**Kick-off: monitor arm for office desks**

Facilities buyers are fitting shared desks where several people use one screen each day. They need a desk-mounted arm that carries one flat monitor, lets it be moved by hand and leaves it where it was put. We plan 20,000 a year.

What it must do:

- Carry monitors of 2.5 to 8.5 kg, with the centre of mass up to 30 mm ahead of their mounting face. The user sets the arm to the monitor's weight with a hand tool.
- Take the monitor's centre from 200 to 500 mm above the desk. Raising or lowering it should take 10 to 30 N, and its tilt may change by at most 2 degrees on the way.
- Reach at least 600 mm from the desk's rear edge to the monitor's back, and fold up when not needed.
- Tilt the screen 80 degrees back and 40 forward, turn it 80 degrees to either side, and switch between landscape and portrait.
- Fit M4 hole squares of 75 and 100 mm. The monitor should come off without tools.
- Mount at the rear edge of desk tops 15 to 38 mm thick, without drilling, and hold at full reach.
- Most desks stand against a wall, so the swing at the desk mounting must stop before the arm passes behind the rear edge. Owners of free-standing desks must be able to remove that limit.
- Guide power and video leads up to 6 mm thick, laid in with their plugs on.
- Weigh no more than 5 kg without the monitor.
- Work indoors at 5 to 40 °C.

We are a mid-sized maker of office hardware. We have machining, tube bending, presswork, welding and coating in house, and the usual suppliers of extrusions, forgings, mouldings, castings, powder-metal parts, turned parts, rubber, springs and fasteners.

---

**What the heaviest monitor does to the arm**

An 8.5 kg monitor weighs 83 N. At full reach its centre of mass is about 0.66 m from the desk mounting, which gives 55 N m. The arm's own weight brings that to about 60 N m, in any direction the arm can point. The lift must cover a range of more than three to one in weight, and the remaining error must be small enough for friction to hold.

**Two stages, one of them sprung**

A single arm of 600 mm would reach far enough, but the monitor could only move on one large circle. Two stages fold. The lower arm is rigid, 211 mm between its swivel axes, and climbs 201 mm on the way. A level arm on a tall post would reach the same height but needs the post as a second long piece. The upper stage does all the lifting.

A single lifting link would tilt the screen by as much as it swings. Two equal links of 280 mm, with pivots 25 mm apart, keep the head's angle. They swing from 34 degrees down to 50 up, so the travel is 280 × (sin 34° + sin 50°) = 371 mm. The rims of the two links meet at both ends and act as stops.

**Balancing 2.5 to 8.5 kg**

The head and links add about 1 kg at the front pivots. The heaviest load then asks 9.5 × 9.81 × 0.28 = 26 N m with the arm level.

A steel coil spring could supply this. To keep its force within 20% over the travel it would have to store about 96 J to give back 35 J, which takes roughly half a kilogram of wire at 700 MPa. A bought 750 N gas spring weighs 166 g and fits inside the upper link. It works between 193 and 239 mm, inside its range of 165 to 245 mm.

A sealed spring's force can't be adjusted, so the lever is. The spring's rear end sits on a slider below the upper rear pivot. An M10 screw moves the slider 24 mm, and the lever goes from 10 to 34 mm. The user turns the screw from above with a 4 mm key, and a pointer behind a window shows the setting.

The screw is pushed both ways. With the arm up its foot stands on a bronze washer; with the arm down its collar bears on a brass retainer.

**Holding the remainder**

Disc springs of 900 N under the two upper front pivot screws add friction, by estimate 2.8 N m with a light monitor. Pressed to only 790 N, they would add 2.5 N m, and a light monitor would move too easily. At a flat 750 N and the heaviest load, the spring is 1.6 N m short at the bottom of the travel and 1.3 N m over at the top, so at room temperature friction should hold both.

**Swivels that carry 60 N m**

Each spigot turns in two pressed nylon sleeves whose centres are 21 mm apart. In the post each sleeve bears 60 / 0.021 = 2,860 N, or 9.5 MPa on 25 × 12 mm. The hollow spigot sees 41 MPa at its root before the notch effect of its 1.5 mm radius.

The sleeves are 0.08 mm oversize. The largest H7 seat takes 0.02 mm of that and cooling to 5 °C about as much again, so they stay tight.

A nylon-tipped screw gives drag. An M12 dog-point screw runs in a half-round slot below the lower sleeve, clear of the bending. It stops the swing at 90 degrees to either side and keeps the arm from lifting out. A 6 mm key removes it.

With that screw out, the arm could be lifted from its post and the monitor could fall. So an M6 dog-point screw runs 10 mm lower, in a groove all round the spigot. It stays in, held by thread locker. On a post of 68 mm the foot would be in its way, so the post is 76 mm tall.

**Gripping the desk**

The foot is about 145 mm across and its centre lies 20 mm ahead of the post. With the monitor out to one side, the clamp must pull with about 800 N. Two L-pieces of 8 mm steel and an M10 hand screw do this.

If someone tightens the knob to 2,500 N, the bracket sees 2,500 × 60 mm over 693 mm³ = 216 MPa at its screw holes. S355 yields at 355 MPa. Steel of 6 mm would see about 370 MPa.

**A head that stays put**

Tilt has the hardest task: 83.4 N × 75.4 mm = 6.3 N m. Six disc springs press a floating steel plate, two friction washers and the bracket's blade against one ear of a fork, with 1,125 N. At a friction coefficient of 0.3 that holds 2 × 1,125 × 0.3 × 14.4 mm = 9.7 N m. The fork doesn't have to bend, and a lock nut keeps the setting.

Pan and rotation each turn on a cast boss, with a sprung washer screwed to its end.

The steel monitor plate has slots for both hole squares. A plastic adaptor, screwed to the monitor through holes for either square, slides down over the plate and latches under its lower edge.

**Leads with plugs on**

A bent tube would resist twist better, but plugs would have to be threaded through it. The lower arm is an open channel with seven diagonal ribs against twist, under a snap-on cover. Each port in the cover has a slit to the rim, at least 7 mm wide after draft, so leads are laid in sideways. Nylon guides at the two swivels also serve as thrust washers. Both are 60 mm across, which leaves 7.7 mm for the leads; 54 mm would leave 4.7 mm. The elbow guide has an 8 mm slit as well.

Two clips glued under the lower link take the leads on toward the head. Each is open by 8 mm at one side, above a lip. With the arm folded and down, 27 mm lie between this link and the lower arm, and the clips take 16 mm of them.

**Making 20,000 a year**

- Base, lower arm, elbow, both links, knuckle, pan body and tilt bracket are die cast in A380, which pays for its tools at this volume. They need draft, even walls and ribs, and stock where seats are machined. They are powder coated with the fits masked.
- Clamp pieces, tilt plate and monitor plate are pressed from S355. The 8 mm pieces are of the cold-forming grade S355MC, which bends to an inside radius of one thickness.
- Covers, lead clips and adaptor are moulded in ABS, guides and knob in nylon, the window in polycarbonate.
- The slider is sintered, with its thread and pin hole made afterwards.
- Special screws and pins are cold headed, so their heads stay modest.
- Gas spring, sleeves, PTFE-lined pivot bushes, disc springs and standard fasteners are bought.

**Putting it together**

1. Press sleeves into the base. Fit bracket, pad and the jaw with its screw and knob.
2. Add the post guide and lower arm, then the drag screw, both dog-point screws and the cable cover. Press in the upper sleeves and lay the elbow guide on top.
3. Pin the gas spring to the slider and put both into the elbow. Fit the adjusting screw from above, then its retainer.
4. Set the elbow on the lower arm and secure it from below with a sprung screw.
5. Fit the links in a fixture that holds the gas spring compressed. Add the head, built separately, and the pivot screws.
6. Snap on the side covers, glue in the window and glue the lead clips under the lower link.

**Check against the brief**

- Monitors of 2.5 to 8.5 kg: met by sum at the light end, where the shortest lever gives 7.7 N m against 9.6, but not shown at the heavy end. A flat 750 N gives 25.5 N m against 26.1, so the balance relies on the spring's rise under compression, or on friction. At 5 °C the gas pushes about 5% less, which leaves it 2.6 N m short at the bottom, against friction of about 2.8 from the front pivots alone. To be tested; if the arm sinks, it needs a stronger spring.
- Height 200 to 500 mm: met, 187 to 558 mm.
- Hand force 10 to 30 N: not shown, as the light end only just gets there by estimate. The front pivots give 2.5 × 900 / 790 = 2.8 N m, and 2.8 / 0.28 = 10 N with the arm level; at 790 N it would be 9 N. The heavy end is about 16 N level and more near the top, where the harder springs add about 2 N. Lowering it from there also works against the spring's 1.3 N m surplus, which makes about 32 N, just over the limit. Both ends are to be tested, and the disc springs' load and the slider's lean set by the result before release.
- Tilt change of 2 degrees: met by sum at the nominal sizes. All the pivot play together gives 4 × 0.12 / 18.6 mm = 1.5 degrees. The head's weight takes it up one way throughout, so the change is only 4 × 0.06 × (1 / 18.6 − 1 / 25) rad = 0.2 degrees. To be tested with bushes at their widest.
- Reach 600 mm: met, 682 mm to the plate.
- Folding: met, the elbow turns freely.
- Screen movement: met once the arm is raised, with 90 degrees back, 45 forward, 90 to each side and free rotation.
- Hole squares: met on the plate and on the adaptor, so monitors with either square come off without tools. With the 100 mm square alone on the adaptor, 75 mm monitors would have to be screwed straight to the plate.
- Desk 15 to 38 mm: met, the clamp opens to 42.5 mm.
- Holding at full reach: met by sum. Straight back with the limit removed needs about 1,200 N, within the clamp's 2,500 N.
- Swing limit: met for the lower arm. The upper arm can still be folded behind the desk; whether the elbow needs a stop too has to be asked of the buyers. With the limit screw out, the M6 screw below it still keeps the arm in its post.
- Leads of 6 mm: met. Both swivel guides leave 7.7 mm, the clips under the lower link have room for two leads side by side, and every way in is at least 7 mm wide. Over the folded lower arm the clips keep 27 − 16 = 11 mm clear.
- Mass 5 kg: met, about 4.4 kg.
- 5 to 40 °C: sleeve fit met by sum at 5 °C; the gas spring's force over that range, about 5% down to 7% up, is to be tested.
- 20,000 a year: met by the processes chosen.

Two weak spots remain in the tilt joint. The floating plate has about 0.7 degrees of play, so a heavy monitor settles back by that much after it is tilted up. Tilting the heaviest one back takes 9.7 + 6.3 = 16 N m, which is a two-handed push. Both stay open: the plate needs a closer fit in the fork, and a spring that carries part of the 6.3 N m would allow less friction without drooping.

design.py (build123d, millimetres) builds the pieces and their assembly, and ends with product, the parts list, where each made piece names the folder of its shop programs. Part 1 of 2:

FILE: design.py
"""Gas-spring monitor arm. In each piece x points toward the monitor and z up."""
from math import cos, radians, sin, tan

from build123d import *


R = 20  # post, arms, elbow and head all share one 40 mm section
DRAFT = 1.5
WASHER_T, STEEL_WASHER = 1, 1.6
# DIN 2093 disc springs: bore, outside, thickness, fitted height
A12, A16, A25, B16, B25 = (6.2, 12.5, 0.7, 0.85), (8.2, 16, 0.9, 1.02), (12.2, 25, 1.5, 1.92), (8.2, 16, 0.6, 0.75), (12.2, 25, 0.9, 1.2)
STUD_HOLE, STUD_WALL = 8, 3  # the covers' split studs snap through such a hole
STUD_SNUG, STUD_FREE = 0.1, 0.3  # play round a stud's neck: a side cover's middle stud locates it, and the outer two float
CLIP_D, CLIP_T, CLIP_GROOVE = 5, 0.7, 0.75  # for a DIN 6799 5 retaining clip
PITCH = {4: 0.7, 5: 0.8, 6: 1, 8: 1.25, 10: 1.5, 12: 1.75}  # coarse metric threads
KEY_DEPTH = 3  # of the hexagon sockets

# Base and clamp
BASE_R, BASE_AHEAD, BASE_H, BASE_LEAN, POST_H = 72.5, 20, 16.5, 2.5, 76
BASE_WALL, BASE_RIB, PAD_T = 4.5, 6.5, 1
BASE_SCREWS = [(21 * cos(radians(a)), 21 * sin(radians(a))) for a in (60, 180, 300)]
BASE_TAP = (9.6, 11.5)  # depths of thread and drill
CLAMP_W, DESK_EDGE = 82, -56
STEEL, BEND_R = 7.94, 8  # S355MC, which bends to one thickness; it bears the knob's 2500 N
BRACKET_NOSE, BRACKET_TOP, CLAMP_BOTTOM, JAW_NOSE, JAW_TOP = 22, PAD_T + STEEL, -127, 18, -70
JAW_SCREWS = [(y, CLAMP_BOTTOM + 20) for y in (-25, 25)]
M6_CLEAR, M6_SINK, M8_CLEAR = 6.6, 13.44, 9  # for ISO 10642 and ISO 7380 screws
HAT_T, HAT_R, HAT_H, HAT_WEB, HAT_W, HAT_L, HAT_HOLE = 3.04, 2.5, 14.5, 26, 48, 92, 6.3  # pressure plate
HAT_WASHER, NUT_H, M10_CLEAR = 3, 10, 11
SCREW_L, CLAMP_THREAD, TIP_L, TIP_GROOVE, HEX_AF, HEX_H = 95, 62, 9.5, HAT_WASHER + HAT_T + 0.4, 14, 6  # M10 clamp screw
KNOB_L, KNOB_W, KNOB_H, KNOB_TOP = 56, 21.5, 24, 15

# Swivels: each spigot runs in two pressed sleeves, and has no groove between them. Depths are from a socket's mouth
SPIGOT_D, SOCKET_D, SOCKET_L, SLEEVE_L, ROOT_R = 25, 28, 33, 12, 1.5
NECK_L, TAIL_D, TAIL_SEAT, TAIL_SLEEVE = 32, 20, 22, 10  # the elbow's spigot steps down to a tail, which reaches into the arm's bend
SLEEVE_GRIP, SLEEVE_PLAY = 0.08, 0.06  # a sleeve's oversize on its H7 seat, which keeps it tight in the cold, and its play once pressed in
RING_T, HOOP_H, RING_TURN = 2, 7, Rot(0, 0, -68)
RING_KEY = Pos(-17, 0, 0)  # a key under each cable ring stops it turning
LIMITER_AT, LIMITER_D, LIMITER_L, LIMITER_TURN, DOG_D, DOG_L = 40, 12, 16, -30, 8.5, 6  # ISO 4028 set screw
DRAG_L, DRAG = 8, Pos(-SPIGOT_D / 2, 0, POST_H - SOCKET_L / 2) * Rot(0, -90, 0)  # where the drag screw presses
LIMITER = Rot(0, 0, LIMITER_TURN) * Pos(-SPIGOT_D / 2 - 0.5, 0, POST_H - LIMITER_AT) * Rot(0, -90, 0)  # the root of its dog point
KEEPER_AT, KEEPER_D, KEEPER_L, KEEPER_DOG_D, KEEPER_DOG_L = 50, 6, 12, 4, 3  # ISO 4028 set screw that holds the arm in when the limiter is taken out
KEEPER = Rot(0, 0, -LIMITER_TURN) * Pos(-SPIGOT_D / 2 - 0.5, 0, POST_H - KEEPER_AT) * Rot(0, -90, 0)
KEEPER_FLOOR, KEEPER_W = 19, KEEPER_DOG_D + 0.5  # its groove all round the spigot: diameter left, and width
SLOT = Pos(0, 0, -RING_T - LIMITER_AT) * Rot(0, 0, LIMITER_TURN)  # the limiter runs in a slot half round the spigot, and holds the arm in
SLOT_W, SLOT_SEAT, SLOT_ENDS = DOG_D + 0.8, DOG_D + 0.2, SLOT * Pos(-0.1, 0, 0) * Rot(90, 0, 0)
POST_SPIGOT, ELBOW_SPIGOT, TAIL_AT = RING_T + KEEPER_AT + 6, RING_T + NECK_L - 0.5, NECK_L - TAIL_SLEEVE
NECK_FLOOR, NECK_WELL = NECK_L + 3, 13.2  # a sprung screw from under the bend holds the elbow in
INSERT_D, INSERT_L, INSERT = 12, 12, Pos(0, 0, -ELBOW_SPIGOT)  # that screw's nut is a threaded bush in the end of the hollow spigot

# Lower arm and cable cover
REACH, RISE, KNEE, SLOPE, BEND = 211, 201, 35, 34, 32
COVER_T, COVER_GAP, COVER_END = 2, 0.1, 185
CHANNEL_R, RIB_T, RIBS, LIP_END = 13.3, 4.5, range(32, 175, 23), 235
COVER_STUDS = [Pos(x, 0, KNEE - 6 + x * tan(radians(SLOPE))) for x in RIBS[1::4]]
CABLE_SLIT = 8  # on its far side, each port is open to the rim of the cover, so that cables are laid in
NECK_CORE = Plane((COVER_END - 5, 0, RISE - 37), (0, 1, 0), (1, 0, 0))
SEAM = Plane(Pos(0, 0, KNEE) * Rot(0, -SLOPE, 0))

# Parallelogram
LINK, LINK_GAP, LOWEST, HIGHEST = 280, 25, -34, 50
PIVOT = Vector(14, 67)  # upper rear pivot, from the elbow's axis and foot
DROP = Vector(0, -LINK_GAP).rotate(Axis.Z, (LOWEST + HIGHEST) / 2)  # from an upper pivot to the lower one
RIM = LINK_GAP * cos(radians(HIGHEST - LOWEST) / 2) / 2  # the links' rims meet at both ends of the travel
EAR, CROWN, HUB = 12, 19, 15.5
CROWN_ENDS = (74, 104)  # angles about the rear and front pivots at which the upper link's crown ends
UPPER_WEB, LOWER_WEB = (3.5, LINK - 3), (26, LINK - 18)  # where the crowns begin and end
LINK_WALL, CHEEK, BUSH_D, BUSH_L = 3, 14, 10, 5.5
EAR_IN, EAR_PAD, EAR_FACED = CHEEK + 1.15, 27, 9  # the ears' inner faces: from the middle, length, and milled height
JOURNAL = (7.88, 5.8, 4)  # a pivot screw's head runs in the bush, flush with the ear: diameter, height, key
SPRUNG_SEAT, SPRUNG_HEAD, EAR_CUTTER = R - 0.3, (12, 1.6, 4), 12.7  # the milled face under a friction screw's washer, and its head
SPRUNG_SHOULDER = SPRUNG_SEAT - CHEEK + WASHER_T + 3 * A16[3]
PIVOT_D, PIVOT_THREAD, RELIEF_D, RELIEF_L = 5, 6.5, 5.2, 1  # M5; each tapped pivot is relieved for the screw's run-out

# Side covers. Their outline at several heights off the link: height, top, bottom, and how far the ends draw in
COVER_OUTSIDE = [(0, 13, -32, 0), (4, 12, -30, 0.8), (7.5, 8.5, -20, 3), (9.4, 4.5, -8, 6.5), (10, 2, -2, 10)]
COVER_INSIDE = [(-0.5, 11.1, -30.1, 1.9), (3.3, 10.2, -28.3, 2.6), (5.9, 7.3, -19.3, 4.6), (7.4, 4, -7.8, 8), (8, 2, -2, 11)]
COVER_REAR = [(12, 0), (-8, 0), (-3, 0.4), (14, 1), (40, 1)]  # poles of the ends: in from the tip, and share of the way down
COVER_FRONT = [(16, 0), (-2, 0), (-9, 0.45), (8, 1), (34, 1)]
COVER_Y, COVER_TIPS = R + 0.3, (-7, LINK + 11.5)
STUDS = [Pos(x, 0, 0) * Rot(90, 0, 0) for x in (45, 140, 240)]
LEAD_CLIPS, LEAD_CLIP_L = (80, 200), 14  # places along the lower link, and length

GAS_L, GAS_STROKE, GAS_ROD, GAS_TUBE, GAS_BODY, GAS_EYE, GAS_T, GAS_END = 245, 80, 8, 18, 122, 16, 8, 20
SPRING_PIN, PIN_D, PIN_BORE = Vector(216, -1), 7.92, 8  # in the upper link
PIN_HEAD, PIN_GROOVE, PIN_TIP = (11, 2), 2 * R + 0.6, 2 * R + 3.5
ADJUST_LEAN = 15
ADJUST = Pos(-0.5, 0, 54.3) * Rot(0, -ADJUST_LEAN, 0)  # the adjusting screw's axis, at the slider's highest place
ROOF, SLIDER_H, SLIDER_W, SLIDER_BACK, SLIDER_TRAVEL = 9.5, 24, 14, 7, 24  # the slider's long back keeps it square on its rail
SLIDER_PIN, SLIDER_PIN_L, SLIDER_EYE, POINTER, POINTER_T = Vector(15, -1.5), SLIDER_W, 10, Vector(-17.5, -5), 2.5
FLOOR = ROOF - SLIDER_H - SLIDER_TRAVEL  # the slider stops here and at the roof
ADJUST_D, ADJUST_BORE, ADJUST_KEY, COLLAR_D, COLLAR_T, COLLAR_ROOM = 10, 11, 4, 10.5, 2, 4.7
ADJUST_SEAT = FLOOR - 4  # the screw's foot stands on a washer here, and its collar bears up against the retainer
ADJUST_THREAD = (ADJUST_SEAT + WASHER_T, ROOF - COLLAR_T - 1.5 * PITCH[ADJUST_D])
FOOT_D, FOOT_L, NECK_D = 6, 2.5, 7  # the screw's two journals
RETAINER_D, RETAINER_PITCH, RETAINER_BORE, RETAINER_L, RETAINER_SLOT = 12, 1, NECK_D + 0.1, 6.5, 1.2  # a slotted bush in the dome
END_FLOAT = 0.1  # it is run down onto the collar, backed off by this much, and held by thread locker
WINDOW_W, WINDOW_H, WINDOW_Z, KEY_HOLE = 28, 34, 33, 12.5
GATE_X, GATE_PAD, GATE_ROOM = -11.5, (3, 2, 5), 1  # the window is gated on a pad behind one edge; a notch in the elbow clears the vestige

# Head
BAR_Z, PAN_X, PAN_SEAM, TILT_X, FORK_WALL, BLADE_T, FLANGE_X, FLANGE_T = -4.5, 39, 6, 44, 20, 20, 21, 6
PAN_FACE = BAR_Z + PAN_SEAM + WASHER_T
TILT_UP, TILT_DOWN, BOLT_HEAD = 90, 45, (16, 3.4, 5)
LINING_D, TILT_PLATE_T, TILT_PLATE_HOLE = 32, 2.28, 8.2
TILT_PLATE_AHEAD = 0.13  # the plate's hole lies ahead of the tilt axis by its play, so that the bolt holds the plate to the back of the fork
FORK_FAR = BLADE_T / 2 + WASHER_T  # the bolt's springs press a floating plate, the blade and two linings against this ear
FORK_NEAR = FORK_FAR + TILT_PLATE_T + 0.5  # this ear only guides the bolt's head
BOLT_SEAT, BOLT_CLEAR, HEAD_CLEAR, TILT_PACK = FORK_FAR + TILT_PLATE_T, 8.1, BOLT_HEAD[0] + 0.2, 2 * B16[2] + B16[3]
BOLT_FACE, BOLT_L, BOLT_PLAIN = BOLT_SEAT + 2 * TILT_PACK, 43, 30
LOCK_AF, LOCK_SEAT = 13, FORK_FAR + 4  # an ISO 7040 M8 lock nut, sunk in the far ear, keeps the bolt as it is set
PLATE, PLATE_T, DISH, DISH_TOP, DISH_FOOT = 114, 1.9, 8, 27, 37
VESA_100 = [(x, y) for x in (-50, 50) for y in (-50, 50)]
VESA_75 = [(x, y) for x in (-37.5, 37.5) for y in (-37.5, 37.5)]
BOSS_D, BOSS_SHAFT, PAN_SEAT = 12, 11.97, 9
PAN_BOSS, ROLL_BOSS = PAN_SEAT + 2 * WASHER_T + 3 * A25[3], WASHER_T + PLATE_T + B25[2] + B25[3]
PAN_TAP, ROLL_TAP = (12.5, 21.5), (12, 14)  # depths of thread and drill

# Quick-release adaptor
ADAPTOR_T, RAIL, LIP_Z, LIP_T = 4, PLATE / 2 + 0.4, PLATE_T + 0.4, 2.4
FOOT_H, HEAD_SEAT = 3.5, 2.5  # feet give the latch room; the screws' heads lie under the plate
LIP_L, LIP_W, HOOK_W, LIP_ROWS = 23, 4.2, 7.5, (-31, 0, 31)  # with three lips a side, the plate's waist never frees them all
LIPS = [(Pos(side * RAIL, y) * Rot(0, 0, -90 * side), LIP_W) for side in (-1, 1) for y in LIP_ROWS] + [(Pos(0, PLATE / 2), HOOK_W)]  # y points outward
MOUTH, MOUTH_L, FLARE = -43, 10, 3  # lips and rails open out where the plate comes in
LATCH_W, LATCH_TIP, BARB_W = 32, -82, 4
LATCH_ROOT, LATCH_T, LATCH_ANGLE = 0, 3, 3.4
BARB, BARB_ROOT, BARB_RAKE = 2.9, -PLATE / 2 - 1.3, 20  # the barbs lean over the plate's edge: a monitor turned upside down draws them in

DESK_T = 25  # opening of the clamp
DESK_Z = DESK_T + HAT_H + HAT_WASHER + SCREW_L + KNOB_H - KNOB_TOP
FACING, SWING, FOLD, LIFT, PAN, TILT, ROLL, SETTING = -79, 89.5, 179, -33, -40.5, 8, -1.5, 7

SIDE = Plane.XZ  # side profiles are drawn here: x ahead, y up
FLIP = Rot(180, 0, 0)
UP, DOWN = (Align.CENTER, Align.CENTER, Align.MIN), (Align.CENTER, Align.CENTER, Align.MAX)


def polar(r, angle):
    return Vector(r, 0).rotate(Axis.Z, angle)


def flat(v):
    """The place of a point of a side profile."""
    return Pos(v.X, 0, v.Y)


def sides(y):
    """Places on both sides of the middle plane, with z pointing outward."""
    return [Pos(0, side * y, 0) * Rot(-90 * side, 0, 0) for side in (-1, 1)]


def turned(*points):
    """The solid of revolution about z of a half section (r, z)."""
    with BuildPart() as body:
        with BuildSketch(SIDE):
            Polygon(*points, align=None)
        revolve(axis=Axis.Z)
    return body.part


def peg(d, length, draft=DRAFT):
    """A drafted pin or core, d across at z = 0, that narrows toward z = length."""
    return turned((0, 0), (d / 2, 0), (d / 2 - abs(length) * tan(radians(draft)), length), (0, length))


def tapped(depths, machined):
    """A blind M6 hole down from z = 0, from the depths of its thread and its drill; before machining, its cored lead."""
    thread, depth = depths
    if not machined:
        return peg(4.6, -depth)
    return turned((0, 0), (3, 0), (3, -thread), (2.5, -thread), (2.5, -depth), (0, -depth - 1.5))


# ---- Base and clamp

def base_foot(inset):
    """The base's leaning disc, or with an inset the hollow under it."""
    with BuildPart() as foot:
        with BuildSketch(SIDE) as section:
            r, top = BASE_R - inset, BASE_H - inset
            Polygon((0, -6), (r + 1.5, -6), (r - 2, 9 - inset / 2), (r - 9 + inset / 2, top), (0, top), align=None)
            fillet(section.vertices().sort_by(Axis.Y)[2], 5)
            fillet(section.vertices().group_by(Axis.Y)[-1].sort_by(Axis.X)[-1], 2)
        revolve(axis=Axis.Z)
    return Pos(BASE_AHEAD, 0, 0) * Rot(0, BASE_LEAN, 0) * foot.part


def make_base(machined=True):
    with BuildPart() as base:
        add(base_foot(0))
        with BuildSketch(SIDE) as post:
            Polygon((0, BASE_H - 1), (30.5, BASE_H - 1), (27.5, 20), (22.5, 23.5), (R + 0.5, POST_H), (0, POST_H), align=None)
            fillet(post.vertices().sort_by(Axis.Y)[3], 5)
        revolve(axis=Axis.Z)
        with BuildPart(mode=Mode.SUBTRACT):  # hollow underside with ribs and bosses
            add(base_foot(BASE_WALL))
            add(turned((0, 10), (26, 10), (24, 16.5), (20, 20), (0, 20)))
            with BuildSketch():
                with PolarLocations(55, 12, start_angle=15):
                    Rectangle(80, BASE_RIB)
            extrude(amount=22, taper=-DRAFT, mode=Mode.SUBTRACT)
            with Locations((0, 0, 22)):
                add(peg(36, -22), mode=Mode.SUBTRACT)
                with Locations(BASE_SCREWS):
                    add(peg(13, -22), mode=Mode.SUBTRACT)
        split(bisect_by=Plane.XY.offset(PAD_T))
        with BuildSketch():  # recess for the clamp bracket
            with Locations((BRACKET_NOSE + 0.5, 0)):
                Rectangle(120, CLAMP_W + 1.2, align=(Align.MAX, Align.CENTER))
        extrude(amount=BRACKET_TOP, taper=DRAFT, mode=Mode.SUBTRACT)
        add(Pos(0, 0, POST_H) * peg(SOCKET_D - 0.6, -SOCKET_L, 0.9), mode=Mode.SUBTRACT)
        add(Pos(0, 0, POST_H) * RING_KEY * peg(2.8, -2.5, 3), mode=Mode.SUBTRACT)
        add(peg(SPIGOT_D + 2.4, POST_H - SOCKET_L, 0.8), mode=Mode.SUBTRACT)
        for x, y in BASE_SCREWS:
            add(Pos(x, y, BRACKET_TOP) * FLIP * tapped(BASE_TAP, machined), mode=Mode.SUBTRACT)
        if machined:
            with Locations((0, 0, POST_H)):
                Cylinder(SOCKET_D / 2, SOCKET_L, align=DOWN, mode=Mode.SUBTRACT)
            for place, d in ((DRAG, 6), (LIMITER, LIMITER_D), (KEEPER, KEEPER_D)):
                with Locations(place * Pos(0, 0, -3)):
                    Cylinder(d / 2, R, align=UP, mode=Mode.SUBTRACT)
    return base.part


def make_pad():
    with BuildPart() as pad:
        with BuildSketch() as outline:
            with Locations((BASE_AHEAD, 0)):
                Circle(BASE_R - 1)
            with Locations((DESK_EDGE + BEND_R, 0)):
                Rectangle(R, 2 * BASE_R, align=(Align.MAX, Align.CENTER), mode=Mode.SUBTRACT)
            fillet(outline.vertices().filter_by(lambda v: v.X < 0), 2)
        extrude(amount=PAD_T)
    return pad.part


def angle_piece(nose, back, top):
    """An L of clamp steel: its top leg runs from nose to back, its other leg hangs to the clamp's bottom."""
    with BuildPart() as piece:
        with BuildSketch(SIDE) as section:
            Polygon((nose, top), (back, top), (back, CLAMP_BOTTOM), (back + STEEL, CLAMP_BOTTOM), (back + STEEL, top - STEEL), (nose, top - STEEL), align=None)
            fillet(section.vertices().sort_by_distance((back + STEEL, top - STEEL))[0], BEND_R)
            fillet(section.vertices().sort_by_distance((back, top))[0], BEND_R + STEEL)
        extrude(amount=CLAMP_W / 2, both=True)
    return piece.part


def make_bracket():
    with BuildPart() as bracket:
        add(angle_piece(BRACKET_NOSE, DESK_EDGE - STEEL, BRACKET_TOP))
        with Locations([Pos(x, y, PAD_T) * FLIP for x, y in BASE_SCREWS]):
            CounterSinkHole(M6_CLEAR / 2, M6_SINK / 2, STEEL, 90)
        with BuildSketch(Plane.YZ.offset(DESK_EDGE)):
            with Locations(JAW_SCREWS):
                Circle(4)  # M8
        extrude(amount=-STEEL, mode=Mode.SUBTRACT)
    return bracket.part


def make_jaw():
    with BuildPart() as jaw:
        add(angle_piece(JAW_NOSE, DESK_EDGE, JAW_TOP))
        Hole(M10_CLEAR / 2)
        with BuildSketch(Plane.YZ.offset(DESK_EDGE)):
            with Locations(JAW_SCREWS):
                Circle(M8_CLEAR / 2)
        extrude(amount=STEEL, mode=Mode.SUBTRACT)
    return jaw.part


def make_pressure_plate():
    with BuildPart() as plate:
        with BuildSketch(SIDE):
            with BuildLine():
                a, low, high = (HAT_WEB - HAT_T) / 2, HAT_T / 2, HAT_H - HAT_T / 2
                FilletPolyline((-HAT_W / 2, high), (-a, high), (-a, low), (a, low), (a, high), (HAT_W / 2, high), radius=HAT_R + HAT_T / 2)
            trace(line_width=HAT_T)
        extrude(amount=HAT_L / 2, both=True)
        Hole(HAT_HOLE / 2)
    return plate.part


def groove(z):
    """The corners of the groove for a retaining clip on a 6 mm shank, from z upward."""
    return [(3, z), (CLIP_D / 2, z), (CLIP_D / 2, z + CLIP_GROOVE), (3, z + CLIP_GROOVE)]


def make_clamp_screw():
    with BuildPart() as screw:
        add(turned((0, -SCREW_L), (5, -SCREW_L), (5, 0), (3, 0), *groove(TIP_GROOVE), (3, TIP_L), (0, TIP_L)))
        with BuildSketch(Plane.XY.offset(-SCREW_L)):
            RegularPolygon(HEX_AF / 2, 6, major_radius=False)
        extrude(amount=-HEX_H)
    return screw.part


def knob_body():
    """About the seat of the clamp screw's head."""
    with BuildPart() as knob:
        with BuildSketch(Plane.XY.offset(KNOB_TOP)):
            SlotOverall(KNOB_L, KNOB_W)
        extrude(amount=-KNOB_H, taper=1)
        with BuildSketch(Plane.XY.offset(KNOB_TOP)):
            SlotOverall(KNOB_L - 5, KNOB_W - 5)
            Circle(KNOB_W / 2 - 0.5, mode=Mode.SUBTRACT)
        extrude(amount=2.5 - KNOB_H, taper=1, mode=Mode.SUBTRACT)
        add(Pos(0, 0, KNOB_TOP) * peg(16.5, -11), mode=Mode.SUBTRACT)
    return knob.part


def make_knob():
    with BuildPart() as knob:
        add(knob_body())
        add(Pos(0, 0, SCREW_L) * make_clamp_screw(), mode=Mode.SUBTRACT)
    return knob.part

# ---- Swivels and lower arm

def cable_guide(radius, opening, way):
    """A thrust washer with a hoop on a spoke at -x; the hoop is open over that angle at +x, and stands up (way 1) or hangs down (-1)."""
    r = SPIGOT_D / 2 + 0.2
    with BuildPart() as guide:
        with BuildSketch(Plane.XY.offset(RING_T * (way < 0))):
            Circle(radius)
            Circle(radius - 2.3, mode=Mode.SUBTRACT)
            Polygon((0, 0), *[polar(2 * radius, opening * k / 4) for k in range(-2, 3)], align=None, mode=Mode.SUBTRACT)
        extrude(amount=way * HOOP_H, taper=1)
        with BuildSketch():
            Circle(R)
            Rectangle(radius - 1.2, 10, align=(Align.MAX, Align.CENTER))
        extrude(amount=RING_T)
        add(turned((0, 0), (r, 0), (r, RING_T - ROOT_R), (r + ROOT_R, RING_T), (0, RING_T)), mode=Mode.SUBTRACT)  # clears the spigot's root
        add(RING_KEY * peg(2.6, -2))
    return guide.part


def make_post_clip():
    return cable_guide(30, 200, 1)


def make_elbow_ring():
    return cable_guide(30, 17, -1)  # its slit is as wide as the cover's


def arm_tube(radius):
    """The lower arm's round bar: up from the post, along the slope, and up again under the elbow."""
    with BuildPart() as tube:
        with BuildLine(SIDE):
            FilletPolyline((0, 0), (0, KNEE), (REACH, KNEE + REACH * tan(radians(SLOPE))), (REACH, RISE), radius=BEND)
        with BuildSketch():
            Circle(radius)
        sweep()
    return tube.part


def cover_room(gap=0):
    """All that lies above the seam of the cable cover, short of the upper neck."""
    with BuildPart() as room:
        with BuildSketch(SIDE) as outline:
            end, seam = COVER_END - gap, lambda x: (x, KNEE + gap + x * tan(radians(SLOPE)))
            Polygon(seam(-60), seam(end), (end + 1, RISE), (-60, RISE), align=None)
            fillet(outline.vertices().sort_by_distance(seam(end))[0], 12 - gap)
        extrude(amount=R + 5, both=True)
    return room.part


def spigot_stock(d, root):
    """What is milled off a spigot that hangs down from z = -root; it leaves a round corner there."""
    with BuildPart() as stock:
        with BuildSketch(SIDE):
            add(flank((d / 2, -root), (R + 1, -root), (R + 1, -3 * R), (d / 2, -3 * R), radii=(ROOT_R,)))
        revolve(axis=Axis.Z)
    return stock.part

def post_spigot(machined):
    """Hangs under the lower arm, and ends in a lead-in."""
    r = SPIGOT_D / 2
    with BuildPart() as spigot:
        add(turned((0, 0), (r + 2.5, 0), (r + 1, -ROOT_R), (r + 0.3, 2 - POST_SPIGOT), (r - 1, -POST_SPIGOT), (0, -POST_SPIGOT)))
        if machined:
            add(spigot_stock(SPIGOT_D, 0), mode=Mode.SUBTRACT)
            with Locations(SLOT):
                Box(R, 2 * R, SLOT_W, align=(Align.MAX, Align.CENTER, Align.CENTER), mode=Mode.SUBTRACT)
            with Locations(SLOT_ENDS):
                Cylinder(SLOT_SEAT / 2, 2 * R, mode=Mode.SUBTRACT)
            add(Pos(0, 0, -RING_T - KEEPER_AT - KEEPER_W / 2) * ring(KEEPER_FLOOR, 2 * R, KEEPER_W), mode=Mode.SUBTRACT)
    return spigot.part


def elbow_spigot(machined):
    """Hangs under the elbow; its cone and its tail's lead-in guide it into the sleeves."""
    r, tail = SPIGOT_D / 2, TAIL_D / 2
    with BuildPart() as spigot:
        add(turned((0, 0), (r + 0.6, 0), (r + 0.3, -RING_T - SLEEVE_L - 0.5), (tail + 0.6, 0.5 - TAIL_AT), (tail + 0.3, 1.5 - ELBOW_SPIGOT), (tail - 0.7, -ELBOW_SPIGOT), (0, -ELBOW_SPIGOT)))
        if machined:
            add(spigot_stock(SPIGOT_D, 0), mode=Mode.SUBTRACT)
            add(spigot_stock(TAIL_D, TAIL_AT), mode=Mode.SUBTRACT)
    return spigot.part


def neck_socket():
    """As cast, down from z = 0: stepped for the two sleeves, with a hole in its floor."""
    r, tail = SOCKET_D / 2, TAIL_SEAT / 2
    return turned((0, 0), (r - 0.3, 0), (r - 0.8, -SLEEVE_L), (r - 1, 2 - TAIL_AT), (tail - 0.3, -TAIL_AT), (tail - 0.6, -NECK_L), (3.4, -NECK_L), (M6_CLEAR / 2, -NECK_FLOOR), (0, -NECK_FLOOR))


def neck_well():
    """Takes the head of the elbow's screw, under the bend."""
    return Pos(REACH, 0, RISE - NECK_FLOOR) * peg(NECK_WELL, -2 * R, -DRAFT)


def across(s):
    """The plane across the lower arm's slope at s from the knee: x sideways, y off the seam."""
    return Plane(SEAM.from_local_coords((s, 0, 0)), (0, 1, 0), SEAM.x_dir)


def mirrored(*half):
    """The corners of an outline that is symmetric about x = 0."""
    return [*half, *[(-x, y) for x, y in reversed(half) if x]]


def trough():
    """The room in the lower arm, less the diagonal ribs that stop it twisting and the bosses for the cover's studs."""
    with BuildPart() as ribs:
        for k, x in enumerate(RIBS):
            with BuildSketch(Plane.XY.offset(KNEE + 10 + x * tan(radians(SLOPE)))):
                with Locations(Pos(x, 0) * Rot(0, 0, 50 * (-1) ** k)):
                    Rectangle(44, RIB_T)
            extrude(amount=-40, taper=-1)
        split(bisect_by=SEAM.offset(-1), keep=Keep.BOTTOM)
        split(bisect_by=Plane.XY.offset(NECK_CORE.origin.Z - 18), keep=Keep.BOTTOM)  # the neck's core passes over the last rib
        with Locations([stud * Pos(0, 0, STUD_WALL) for stud in COVER_STUDS]):
            add(peg(20, -25, -DRAFT))
            add(peg(11, R, -DRAFT), mode=Mode.SUBTRACT)
            add(peg(STUD_HOLE + 0.15, -STUD_WALL), mode=Mode.SUBTRACT)
    with BuildPart() as room:
        with BuildSketch(across(0)):
            with BuildLine():
                bottom = ThreePointArc((-CHANNEL_R, -0.5), (0, -CHANNEL_R - 0.1), (CHANNEL_R, -0.5))
                Polyline(bottom @ 1, (CHANNEL_R + 0.6, R + 2), (-CHANNEL_R - 0.6, R + 2), bottom @ 0)
            make_face()
        extrude(amount=REACH + 2 * R)
        split(bisect_by=Plane((COVER_END - 1, 0, RISE), z_dir=(-1, 0, 0.03)))
        add(ribs.part, mode=Mode.SUBTRACT)
        with Locations((0, 0, KNEE + R)):
            add(peg(2 * CHANNEL_R + 2.6, 7 - KNEE - R))
    return room.part


def neck_core():
    """Hollows the upper bend from inside the trough, as far as the wall of the socket and its well."""
    with BuildPart() as core:
        with BuildSketch(Plane.XY.offset(RISE - 7)):
            with Locations((REACH - BEND, 0)):
                RectangleRounded(BEND + 15.5, 31, 15, align=(Align.MIN, Align.CENTER))
                Rectangle(R, 31, align=(Align.MIN, Align.CENTER))
        revolve(axis=Axis((REACH - BEND, 0, RISE - 7), (0, 1, 0)))
        with BuildSketch(NECK_CORE):
            RectangleRounded(2 * CHANNEL_R - 0.2, 35, 10)
        extrude(amount=24, taper=1, mode=Mode.INTERSECT)
        with Locations((REACH, 0, RISE)):
            add(turned((0, 0), (R, 0), (16.5, 1 - TAIL_AT), (14.2, -2 - TAIL_AT), (14, -NECK_L - 1), (10, -NECK_FLOOR - 3), (10.7, -3 * R), (0, -3 * R)), mode=Mode.SUBTRACT)
    return core.part


def lips():
    """They stiffen the trough's edges and locate the cover."""
    with BuildPart() as rib:
        with BuildSketch(across(0)):
            Polygon(*mirrored((17.85, -1), (17.65, 2), (17, 5), (16.1, 7.3)), align=None)
        extrude(amount=LIP_END)
        split(bisect_by=Plane((4, 0, KNEE), z_dir=(1, 0, -0.35)))
    return rib.part


def stud_cores():
    return Compound([stud * peg(10, -30, -DRAFT) for stud in COVER_STUDS])


def split_stud(length, play=STUD_SNUG):
    """Two prongs whose barbs catch under z = 0 with a 45 degree ramp, so that a pull frees them. Their root is at z = length; a web ties long ones."""
    r, free = STUD_HOLE / 2, 12
    with BuildPart() as stud:
        add(turned((2.8, -2.8), (r - 0.4, -2.8), (r + 0.45, -0.9), (r + 0.45, -0.45), (r - play, play), (r - play, STUD_WALL + 0.05), (r + 0.45, STUD_WALL + 0.05),
                   (r + 0.45 + length / 90, length), (2.8 - length / 90, length)))
        with BuildSketch(SIDE):
            Polygon(*mirrored((1.8, -3), (1.8 + length / 90, length)), align=None)
        extrude(amount=2 * r, both=True, mode=Mode.INTERSECT)
        if length > free:
            with BuildSketch(SIDE):
                Polygon(*mirrored((0.5, free - 2), (0.75, length)), align=None)
            extrude(amount=r - 0.5, both=True)
    return stud.part


def make_lower_arm(machined=True):
    with BuildPart() as arm:
        add(arm_tube(R))
        add(cover_room(), mode=Mode.SUBTRACT)
        add(lips())
        add(trough(), mode=Mode.SUBTRACT)
        add([neck_core(), stud_cores(), neck_well()], mode=Mode.SUBTRACT)
        add(post_spigot(machined))
        add(Pos(0, 0, -POST_SPIGOT) * peg(13.5, POST_SPIGOT + 4, 1), mode=Mode.SUBTRACT)
        with Locations((REACH, 0, RISE)):
            add([neck_socket(), RING_TURN * RING_KEY * peg(2.8, -2.5, 3)], mode=Mode.SUBTRACT)
            if machined:
                Cylinder(SOCKET_D / 2, SLEEVE_L, align=DOWN, mode=Mode.SUBTRACT)
                Cylinder(TAIL_SEAT / 2, NECK_L, align=DOWN, mode=Mode.SUBTRACT)
    return arm.part


def cable_ports():
    """The cables come into the cover over the post, and leave it under the elbow."""
    with BuildPart() as ports:
        with BuildSketch(SIDE):
            add(flank((-1.3, KNEE + 8), (0, 80), (-30, 80), (-30, KNEE + 8.5 - 30 * tan(radians(SLOPE))), radii=(3,)))
        extrude(amount=R + 1, both=True)
        with BuildSketch(Plane.XY.offset(RISE)):
            with Locations((COVER_END - 13, 0)):
                RectangleRounded(16.5, 25, 7.5)
            with Locations((COVER_END - 13, 12.5)):
                Rectangle(R, CABLE_SLIT, align=(Align.MIN, Align.MAX))
        extrude(amount=-37, taper=1)
        with BuildSketch(Plane.XY.offset(KNEE - 9)):
            with Locations((-6, 2)):
                Rectangle(CABLE_SLIT, R, align=(Align.CENTER, Align.MIN))
        extrude(amount=2 * R, taper=-1)
    return ports.part


def make_cable_cover():
    with BuildPart() as cover:
        add(arm_tube(R))
        add(arm_tube(R - COVER_T), mode=Mode.SUBTRACT)
        add(cover_room(COVER_GAP), mode=Mode.INTERSECT)
        add(cable_ports(), mode=Mode.SUBTRACT)
        with BuildPart():
            with Locations(COVER_STUDS):
                add(split_stud(32))
            add(arm_tube(R - COVER_T / 2), mode=Mode.INTERSECT)
    return cover.part


# ---- Elbow, links and knuckle

def flank(*corners, radii=()):
    """A side profile with rounded corners."""
    with BuildSketch() as outline:
        Polygon(*corners, align=None)
        for corner, radius in zip(corners, radii):
            if radius:
                fillet(outline.vertices().sort_by_distance(corner)[0], radius)
    return outline.sketch


def tongue():
    """What lies between the links' ears, about the upper pivot: a barrel under the crown and a boss for the lower pivot."""
    with BuildPart() as part:
        with BuildSketch():
            with BuildLine():
                rim = ThreePointArc((10.8, -CHEEK), (HUB, 0), (10.8, CHEEK))
                Polyline(rim @ 1, (0, CHEEK), (0, -CHEEK), rim @ 0)
            make_face()
        revolve(axis=Axis.Y)
        with BuildSketch(SIDE):
            with Locations(DROP / 2):
                SlotCenterToCenter(LINK_GAP, 2 * RIM, rotation=DROP.get_signed_angle(Vector(1, 0)))
        extrude(amount=CHEEK, both=True, taper=DRAFT)
    return part.part


def pivot_holes():
    with BuildPart() as holes:
        with BuildSketch(SIDE):
            with Locations((0, 0), DROP):
                Circle(PIVOT_D / 2)
        extrude(amount=CHEEK, both=True)
        with Locations([flat(p) * side for p in (Vector(), DROP) for side in sides(CHEEK - RELIEF_L)]):
            Cylinder(RELIEF_D / 2, 2 * RELIEF_L, align=UP)
    return holes.part


def ear_room(*corners):
    """Room for the ears and crowns of the links: a drafted cut from both sides, through an outline that passes round the upper pivot."""
    with BuildPart() as room:
        with BuildSketch(SIDE):
            Polygon(*corners, align=None)
        extrude(amount=R + 1, both=True, taper=-DRAFT)
        for centre, radius in ((Vector(), EAR + 0.6), (DROP, RIM + 0.7)):
            with Locations(flat(centre) * Rot(90, 0, 0)):
                add(turned((0, -R - 1), (radius + 0.6, -R - 1), (radius, 0), (radius + 0.6, R + 1), (0, R + 1)))
    return room.part


def slider_room():
    """The elbow's pocket: open to the front, wider between the pivots, and with a slot at the back for the pointer."""
    low, high, eave, nook = [(ADJUST * Pos(x, 0, z)).position for x, z in ((-SLIDER_BACK, FLOOR), (-SLIDER_BACK, ROOF), (8.3, ROOF), (8.3, ROOF + 5))]
    with BuildPart() as room:
        with BuildSketch(SIDE):
            Polygon((low.X, low.Z), (40, low.Z - 1.5), (40, 81), (16, 76.5), (nook.X, nook.Z), (eave.X, eave.Z), (high.X, high.Z), align=None)
        extrude(amount=R, both=True)
        with BuildSketch(Plane.YZ.offset(high.X)):
            Rectangle(SLIDER_W + 0.3, 200)
        extrude(amount=52, taper=-0.6, mode=Mode.INTERSECT)
        with BuildSketch(Plane.YZ.offset(high.X + 2)):
            with Locations([(side * 8, PIVOT.Y - 10.5) for side in (-1, 1)]):  # too narrow to pass the slider's pin
                RectangleRounded(5.2, 6, 1.5)
        extrude(amount=47, taper=-0.6)
        with BuildSketch(Plane.YZ.offset(low.X + 1)):
            with Locations((0, WINDOW_Z + 2)):
                RectangleRounded(5, WINDOW_H, 1)
        extrude(amount=-15, taper=1.5)
    return room.part


def window_outline(inset):
    with BuildSketch(Plane.YZ.offset(-R - 1)) as outline:
        with Locations((0, WINDOW_Z)):
            RectangleRounded(WINDOW_W - 2 * inset, WINDOW_H - 2 * inset, 3.5 - inset)
    return outline.sketch


def gauge_room():
    """The recess behind the gauge window, down to the back of the slider's rail and deeper on both sides of it."""
    with BuildPart() as rail:
        with BuildSketch(Plane(ADJUST * Pos(-SLIDER_BACK - 3, 0, 0) * Rot(0, 90, 0))):
            Rectangle(100, SLIDER_W + 4.4)
        extrude(amount=R, taper=-2)
    with BuildPart() as room:
        with BuildSketch(Plane.YZ.offset(-R - 1)):
            with Locations((0, WINDOW_Z)):
                RectangleRounded(WINDOW_W - 1.6, WINDOW_H - 2, 2.7)
        extrude(amount=34, taper=1.2)
        split(bisect_by=Plane(ADJUST * Pos(1, 0, 0) * Rot(0, -90, 0)))
        add(rail.part, mode=Mode.SUBTRACT)
        with Locations((GATE_X + GATE_ROOM, WINDOW_W / 2, WINDOW_Z)):  # notch for the window's gate
            Box(*[size + 2 * GATE_ROOM for size in GATE_PAD], align=(Align.MAX, Align.MAX, Align.CENTER))
    return room.part


def foot_core():
    """Hollows the spigot, and the elbow's foot round it but for four ribs; both cores stay lower under the adjusting screw."""
    with BuildPart() as core:
        add(turned((SPIGOT_D / 2 + 0.6, 0), (R - 2.8, 0), (R - 3.2, 11), (SPIGOT_D / 2 + 0.9, 11)))
        with BuildSketch():
            with PolarLocations(R - 5, 4, start_angle=45):
                Rectangle(10, 2.6)
        extrude(amount=12, taper=-2, mode=Mode.SUBTRACT)
        add(INSERT * peg(10, ELBOW_SPIGOT + 12, 0.6))
        with Locations(ADJUST * Pos(0, 0, ADJUST_SEAT)):
            add(turned((0, -7), (2, -7), (7.5, -1.5), (7.5, R), (0, R)), mode=Mode.SUBTRACT)
    return core.part


def key_core():
    """The cored lead of the hole in the dome."""
    return Pos((ADJUST * Pos(0, 0, ROOF + 6)).position) * Pos(0, 0, -3.5) * peg(7.8, R, -1)


def drilled(d, depth):
    """A hole down from z = 0 that ends in the drill's point."""
    return turned((0, 0), (d / 2, 0), (d / 2, -depth), (0, -depth - 0.3 * d))


def make_elbow(machined=True):
    dome, at = 43, flat(PIVOT)
    step = CROWN_ENDS[0] + HIGHEST + 2
    with BuildPart() as elbow:
        Cylinder(R, dome, rotation=(0, 0, 180), align=UP)
        revolve(elbow.faces().sort_by(Axis.Z)[-1], Axis((R + 1, 0, dome), (0, 1, 0)), 85)
        with Locations(Pos(-1.3, 0, 6) * Rot(0, 26, 0)):  # chin under the lower pivot
            Cylinder(R - 2, 32, align=UP)
        split(bisect_by=Plane.XY)
        add(at * ear_room((0, 0), polar(40, step), (40, 40), (40, -67), DROP + (-7, -15.5), DROP + (-RIM, -4), (-EAR, -3)), mode=Mode.SUBTRACT)  # open to the sides
        add(at * tongue())
        with BuildSketch(SIDE):  # cheeks between the column and the tongue
            Polygon((-2, 21), (R, 21), PIVOT + DROP + Vector(3, 0), PIVOT, PIVOT + polar(EAR + 1.5, step + 2), (-2, PIVOT.Y), align=None)
        extrude(amount=CHEEK, both=True, taper=DRAFT)
        add(slider_room(), mode=Mode.SUBTRACT)
        add(gauge_room(), mode=Mode.SUBTRACT)
        with BuildPart(mode=Mode.SUBTRACT):  # rebate for the window
            extrude(window_outline(0), amount=11)
            Cylinder(R - 1.7, PIVOT.Y, align=UP, mode=Mode.SUBTRACT)
        add(elbow_spigot(machined))
        add([key_core(), foot_core()], mode=Mode.SUBTRACT)
        if machined:
            with Locations(INSERT):
                Cylinder(INSERT_D / 2, INSERT_L + 3, align=UP, mode=Mode.SUBTRACT)
                add(FLIP * drilled(10.3, INSERT_L + 6), mode=Mode.SUBTRACT)
            add(at * pivot_holes(), mode=Mode.SUBTRACT)
            with Locations(ADJUST * Pos(0, 0, ROOF - 1)):
                Cylinder(RETAINER_D / 2, R, align=UP, mode=Mode.SUBTRACT)
            with Locations(ADJUST * Pos(0, 0, ROOF + RETAINER_L)):
                Cylinder(KEY_HOLE / 2, R, align=UP, mode=Mode.SUBTRACT)
            with Locations(ADJUST * Pos(0, 0, ADJUST_SEAT)):
                Cylinder(ADJUST_BORE / 2, R, align=UP, mode=Mode.SUBTRACT)
                add(drilled(FOOT_D + 0.1, FOOT_L + 0.5), mode=Mode.SUBTRACT)
    return elbow.part


def make_window():
    with BuildPart() as window:
        extrude(window_outline(0.1), amount=11)
        Cylinder(R + 0.3, PIVOT.Y, align=UP, mode=Mode.INTERSECT)
        Cylinder(R - 1.7, PIVOT.Y, align=UP, mode=Mode.SUBTRACT)
        with Locations([(-R - 0.4, 0, (ADJUST * flat(POINTER) * Pos(0, 0, -k * SLIDER_TRAVEL / 4)).position.Z) for k in range(5)]):  # ticks
            Box(1, 6, 0.8, mode=Mode.SUBTRACT)
        with Locations((GATE_X, WINDOW_W / 2 - 0.1, WINDOW_Z)):
            Box(*GATE_PAD, align=(Align.MAX, Align.MAX, Align.CENTER))
    return window.part


def slider_levels():
    """The outlines of the slider's nut, its fork and its pointer, each with its underside and top."""
    front, tip = SLIDER_PIN.X - GAS_EYE / 2 - 0.5, SLIDER_PIN.X + SLIDER_EYE
    with BuildSketch() as nut:
        add(flank((-SLIDER_BACK, -SLIDER_W / 2), (-SLIDER_BACK, SLIDER_W / 2), (front, SLIDER_W / 2), (front, -SLIDER_W / 2), radii=(0.8, 0.8)))
    with BuildSketch() as ears:
        with Locations((front, 0)):
            Rectangle(tip - front, SLIDER_W, align=(Align.MIN, Align.CENTER))
            Rectangle(tip - front, GAS_T + 0.5, align=(Align.MIN, Align.CENTER), mode=Mode.SUBTRACT)
    with BuildSketch() as pointer:
        Polygon((-SLIDER_BACK, -1.8), (-SLIDER_BACK, 1.8), (POINTER.X, 1), (POINTER.X, -1), align=None)
    return [(nut.sketch, ROOF - SLIDER_H, ROOF), (ears.sketch, SLIDER_PIN.Y - SLIDER_EYE, ROOF), (pointer.sketch, POINTER.Y - POINTER_T / 2, POINTER.Y + POINTER_T / 2)]


def make_slider():
    with BuildPart() as slider:
        for outline, bottom, top in slider_levels():
            extrude(Pos(0, 0, bottom) * outline, amount=top - bottom, dir=(0, 0, 1))
        Hole(ADJUST_D / 2)
        add(Pos(0, 0, ROOF) * drilled(ADJUST_BORE, COLLAR_ROOM), mode=Mode.SUBTRACT)  # clears the screw's collar and run-out
        with Locations(flat(SLIDER_PIN) * Rot(90, 0, 0)):
            Hole(PIN_BORE / 2)
    return slider.part


def make_slider_pin():
    """Shut in between the elbow's cheeks."""
    with BuildPart() as pin:
        Cylinder(PIN_D / 2, SLIDER_PIN_L)
        chamfer(pin.edges().filter_by(GeomType.CIRCLE), 0.2)
    return pin.part


def make_spring_pin():
    (d, height), r = PIN_HEAD, PIN_D / 2
    return turned((0, -height), (d / 2, -height), (d / 2, 0), (r, 0), (r, 2 * R), (3, 2 * R), *groove(PIN_GROOVE), (3, PIN_TIP), (0, PIN_TIP))


def headed(shank, head):
    """A screw from the half section of its shank, tip first, and its head: diameter, height, and key."""
    (d, height, key), seat = head, shank[-1][1]
    with BuildPart() as screw:
        add(turned((0, shank[0][1]), *shank, *[(d / 2, seat)] * (shank[-1][0] < d / 2), (d / 2, seat + height - 0.3), (d / 2 - 0.3, seat + height), (0, seat + height)))
        with BuildSketch(Plane.XY.offset(seat + height)):
            RegularPolygon(key / 2, 6, major_radius=False)
        extrude(amount=-KEY_DEPTH, mode=Mode.SUBTRACT)
    return screw.part


def adjuster_shank(r):
    """The half section of the adjusting screw from its foot to the top of its collar; r: the radius of its thread."""
    foot, collar = ADJUST_THREAD[0], ROOF - COLLAR_T
    return [(FOOT_D / 2, ADJUST_SEAT - FOOT_L), (FOOT_D / 2, foot), (r, foot), (r, ADJUST_THREAD[1]), (4.5, ADJUST_THREAD[1] + 0.3), (4.5, collar), (COLLAR_D / 2, collar), (COLLAR_D / 2, ROOF), (NECK_D / 2, ROOF)]


def make_adjusting_screw():
    return headed(adjuster_shank(ADJUST_D / 2), (NECK_D, RETAINER_L - RETAINER_SLOT, ADJUST_KEY))


def make_retainer():
    with BuildPart() as retainer:
        add(ring(RETAINER_BORE, RETAINER_D, RETAINER_L))
        with Locations((0, 0, RETAINER_L)):
            Box(2 * RETAINER_D, RETAINER_SLOT, 2 * RETAINER_SLOT, mode=Mode.SUBTRACT)
    return retainer.part


def arch(half, shoulder, crown, bottom, lean):
    """The section of a link: leaning sides under a round crown."""
    with BuildSketch(Plane.YZ.offset(-R)) as section:
        with BuildLine():
            top = ThreePointArc((half - shoulder * tan(radians(DRAFT)), shoulder), (0, crown), (shoulder * tan(radians(DRAFT)) - half, shoulder))
            foot = half + lean * bottom * tan(radians(DRAFT))
            Polyline(top @ 1, (-half, 0), (-foot, bottom), (foot, bottom), (half, 0), top @ 0)
        make_face()
    return section.sketch

def channel(web):
    """The room inside a link, narrower at the ears; web: where the crown over it begins and ends."""
    with BuildPart() as room:
        extrude(arch(R - LINK_WALL, EAR - 2.2, CROWN - LINK_WALL, -RIM - 1, -1), amount=LINK + 2 * R)
        with BuildSketch(Plane.XY.offset(-RIM - 1)):
            with Locations((web[0] - R, 0), (web[1] + R, 0)):
                Rectangle(2 * R, 2 * R - 7)
        extrude(amount=2 * R, taper=DRAFT)
        with BuildSketch(Plane.XY.offset(-RIM - 1)):
            with Locations([(x, y) for x in (0, LINK) for y in (-R, R)]):
                Rectangle(2 * EAR_PAD, 2 * (R - EAR_IN + 0.2))
        extrude(amount=2 * R, taper=-1, mode=Mode.SUBTRACT)
    return room.part


def link(profile, web, machined):
    """A channel, open toward -z, with a pair of ears at each end."""
    with BuildPart() as part:
        extrude(arch(R, EAR, CROWN, -RIM, 1), amount=LINK + 2 * R)
        with BuildSketch(SIDE):
            add(profile)
        extrude(amount=R + 1, both=True, mode=Mode.INTERSECT)
        add(channel(web), mode=Mode.SUBTRACT)
        if machined:
            with Locations([Pos(x, 0, 0) * Rot(90, 0, 0) for x in (0, LINK)]):
                Cylinder(BUSH_D / 2, 2 * R + 2, mode=Mode.SUBTRACT)
            with Locations((LINK / 2, 0, EAR_FACED)):
                Box(2 * LINK, 2 * EAR_IN, 2 * R, align=DOWN, mode=Mode.SUBTRACT)
    return part.part

def make_upper_link(machined=True):
    with BuildSketch() as profile:
        with Locations((LINK / 2, 0)):
            SlotCenterToCenter(LINK, 2 * EAR)
        Polygon((0, 0), (LINK, 0), polar(R + 1, CROWN_ENDS[1]) + Vector(LINK, 0), polar(R + 1, CROWN_ENDS[0]), align=None)
    with BuildPart() as upper:
        add(link(profile.sketch, UPPER_WEB, machined))
        with BuildSketch(Plane.XY.offset(-RIM + 1)):  # lugs beside the gas spring's eye
            with Locations([(SPRING_PIN.X, side * (GAS_T / 2 + 2.6)) for side in (-1, 1)]):
                RectangleRounded(18, 4, 1)
        extrude(amount=RIM + HUB + 0.5, taper=-1)
        if machined:
            with BuildSketch(Plane.XY.offset(EAR_FACED)):
                with GridLocations(0, 2 * SPRUNG_SEAT + EAR_CUTTER, 1, 2):
                    SlotCenterPoint((LINK + EAR, 0), (LINK - EAR_FACED, 0), EAR_CUTTER)
            extrude(amount=-2 * R, mode=Mode.SUBTRACT)
            with Locations(STUDS):
                Cylinder(STUD_HOLE / 2, 2 * R + 2, mode=Mode.SUBTRACT)
            with Locations(flat(SPRING_PIN) * Rot(90, 0, 0)):
                Cylinder(PIN_BORE / 2, 2 * R + 2, mode=Mode.SUBTRACT)
    return upper.part


def make_lower_link(machined=True):
    with BuildSketch() as profile:
        with Locations((LINK / 2, 0)):
            SlotCenterToCenter(LINK, 2 * RIM + 0.2)
        start = polar(RIM, 120)
        Polygon(start, start + polar(24, 30), Vector(LINK, 0) + polar(RIM, 60) + polar(24, 150), Vector(LINK, 0) + polar(RIM, 60), align=None)
    return link(profile.sketch, LOWER_WEB, machined)


def make_lead_clip():
    """A hook in the lower link's frame, glued to the crown; leads are laid in from the side, over its lip."""
    top, mouth = CROWN + 2, CROWN + 2 + CABLE_SLIT
    floor = mouth + 3.5
    with BuildPart() as clip:
        with BuildSketch(Plane.YZ):
            add(flank((-9.5, floor + 2.5), (9.5, floor + 2.5), (9.5, mouth), (7, mouth), (7, floor), (-7, floor), (-7, top),
                      (9.5, top), (9.5, CROWN - 2), (-9.5, CROWN - 2), radii=(3, 3, 1, 1, 1.5, 1.5, 1.5)))
        extrude(amount=LEAD_CLIP_L / 2, both=True)
        extrude(arch(R, EAR, CROWN, -RIM, 1), amount=2 * R, mode=Mode.SUBTRACT)
    return clip.part


def make_friction_screw():
    r = JOURNAL[0] / 2
    return headed([(PIVOT_D / 2, -PIVOT_THREAD), (PIVOT_D / 2, 0), (r, 0), (r, SPRUNG_SHOULDER)], SPRUNG_HEAD)


def make_pivot_screw():
    return headed([(PIVOT_D / 2, -PIVOT_THREAD), (PIVOT_D / 2, 0)], JOURNAL)


def cover_body(levels):
    with BuildPart() as body:
        for height, top, bottom, inset in levels:
            with BuildSketch(SIDE.offset(COVER_Y + height)):
                with BuildLine():
                    ends = [Bezier([(tip + way * (inset + x * (top - bottom) / 45), top + (bottom - top) * share) for x, share in shape])
                            for tip, way, shape in zip(COVER_TIPS, (1, -1), (COVER_REAR, COVER_FRONT))]
                    Line(ends[0] @ 0, ends[1] @ 0)
                    Line(ends[0] @ 1, ends[1] @ 1)
                make_face()
        loft()
    return body.part


def make_right_cover():
    with BuildPart() as cover:
        add(cover_body(COVER_OUTSIDE))
        add(cover_body(COVER_INSIDE), mode=Mode.SUBTRACT)
        for stud, play in zip(STUDS, (STUD_FREE, STUD_SNUG, STUD_FREE)):
            add(stud * Pos(0, 0, R - STUD_WALL) * split_stud(12, play))
    return cover.part


def make_left_cover():
    return mirror(make_right_cover(), Plane.XZ)


def tongue_core():
    """Hollows the knuckle from behind."""
    with BuildPart() as core:
        with BuildSketch(Plane.YZ.offset(EAR + 2)):
            with Locations((0, 6.5)):
                RectangleRounded(13.6, 50, 3, align=(Align.CENTER, Align.MAX))
        extrude(amount=-32, taper=-DRAFT)
    return core.part


def pan_room():
    """The pan body takes the lower part of the knuckle's bar; above it the bar is cored."""
    with BuildPart() as room:
        with BuildSketch(SIDE):
            Polygon((PAN_X - R - 0.3, PAN_FACE), (PAN_X - R - 1.8, -3 * R), (4 * R, -3 * R), (4 * R, PAN_FACE), align=None)
        extrude(amount=R + 1, both=True)
        add(Pos(PAN_X, 0, PAN_FACE) * turned((6.6, 0), (13, 0), (12.5, 4.5), (7, 4.5)))
        with BuildSketch(Plane.XY.offset(PAN_FACE)):
            with Locations((PAN_X - R + 1.6, 0)):
                SlotOverall(24, 3, rotation=90)
        extrude(amount=5.5, taper=3)
    return room.part


def make_knuckle(machined=True):
    with BuildPart() as knuckle:
        with Locations(Pos(0, 0, BAR_Z) * Rot(0, 90, 0)):
            Cylinder(R, PAN_X + R, align=UP)
        with BuildPart(mode=Mode.SUBTRACT):  # round nose about the pan axis
            with Locations((PAN_X + R / 2 + 2, 0, 0)):
                Box(R, 3 * R, 3 * R)
            with BuildSketch(SIDE):
                add(flank((PAN_X, -R), (PAN_X + R - 0.9, -R), (PAN_X + R - 0.9, BAR_Z + R + 0.5), (PAN_X, BAR_Z + R + 0.5), radii=(0, 0, 11)))
            revolve(axis=Axis((PAN_X, 0, 0), (0, 0, 1)), mode=Mode.SUBTRACT)
        add(ear_room((0, 0), (EAR, -3), DROP + (RIM, 2), DROP + (RIM, -20), (-20, -45), (-20, 40), polar(40, CROWN_ENDS[1] + LOWEST - 2)), mode=Mode.SUBTRACT)
        add(tongue())
        with BuildSketch(SIDE):
            Polygon((0, 0), DROP, DROP + Vector(RIM - 1, 2), (EAR + 2, -17), (EAR + 2, 2), polar(EAR + 1.3, 35), align=None)
        extrude(amount=CHEEK, both=True, taper=DRAFT)
        add(tongue_core(), mode=Mode.SUBTRACT)
        add(pan_room(), mode=Mode.SUBTRACT)
        with Locations((PAN_X, 0, PAN_FACE)):  # pan boss
            add(peg(BOSS_SHAFT, -PAN_BOSS, 0) if machined else peg(BOSS_D + 1, -PAN_BOSS, 1))
            add(Pos(0, 0, -PAN_BOSS) * FLIP * tapped(PAN_TAP, machined), mode=Mode.SUBTRACT)
        if machined:
            add(pivot_holes(), mode=Mode.SUBTRACT)
    return knuckle.part


# ---- Head

def pan_pocket():
    """Room under the pan body for the spring and its screw."""
    with BuildPart() as pocket:
        with BuildSketch(Plane.XY.offset(PAN_SEAM - PAN_SEAT)):
            Circle(14)
            with Locations((10, 0)):
                RectangleRounded(22.4, 28, 2)
        extrude(amount=-R, taper=-2)
        with BuildSketch(Plane.XY.offset(PAN_SEAM - PAN_SEAT)):
            with Locations((18.2, 0)):
                RectangleRounded(5.8, 27.8, 2)
        extrude(amount=5, taper=3)
    return pocket.part


def fork(machined):
    """The slot for the tilt bracket's blade."""
    with BuildPart() as slot:
        with BuildSketch(Plane.YZ.offset(TILT_X - FORK_WALL + (0 if machined else 0.3))):
            with Locations(((FORK_NEAR - FORK_FAR) / 2, 0)):
                Rectangle(FORK_NEAR + FORK_FAR - (0 if machined else 1.4), 3 * R)
        extrude(amount=2 * R + 1, taper=0 if machined else -0.7)
    return slot.part
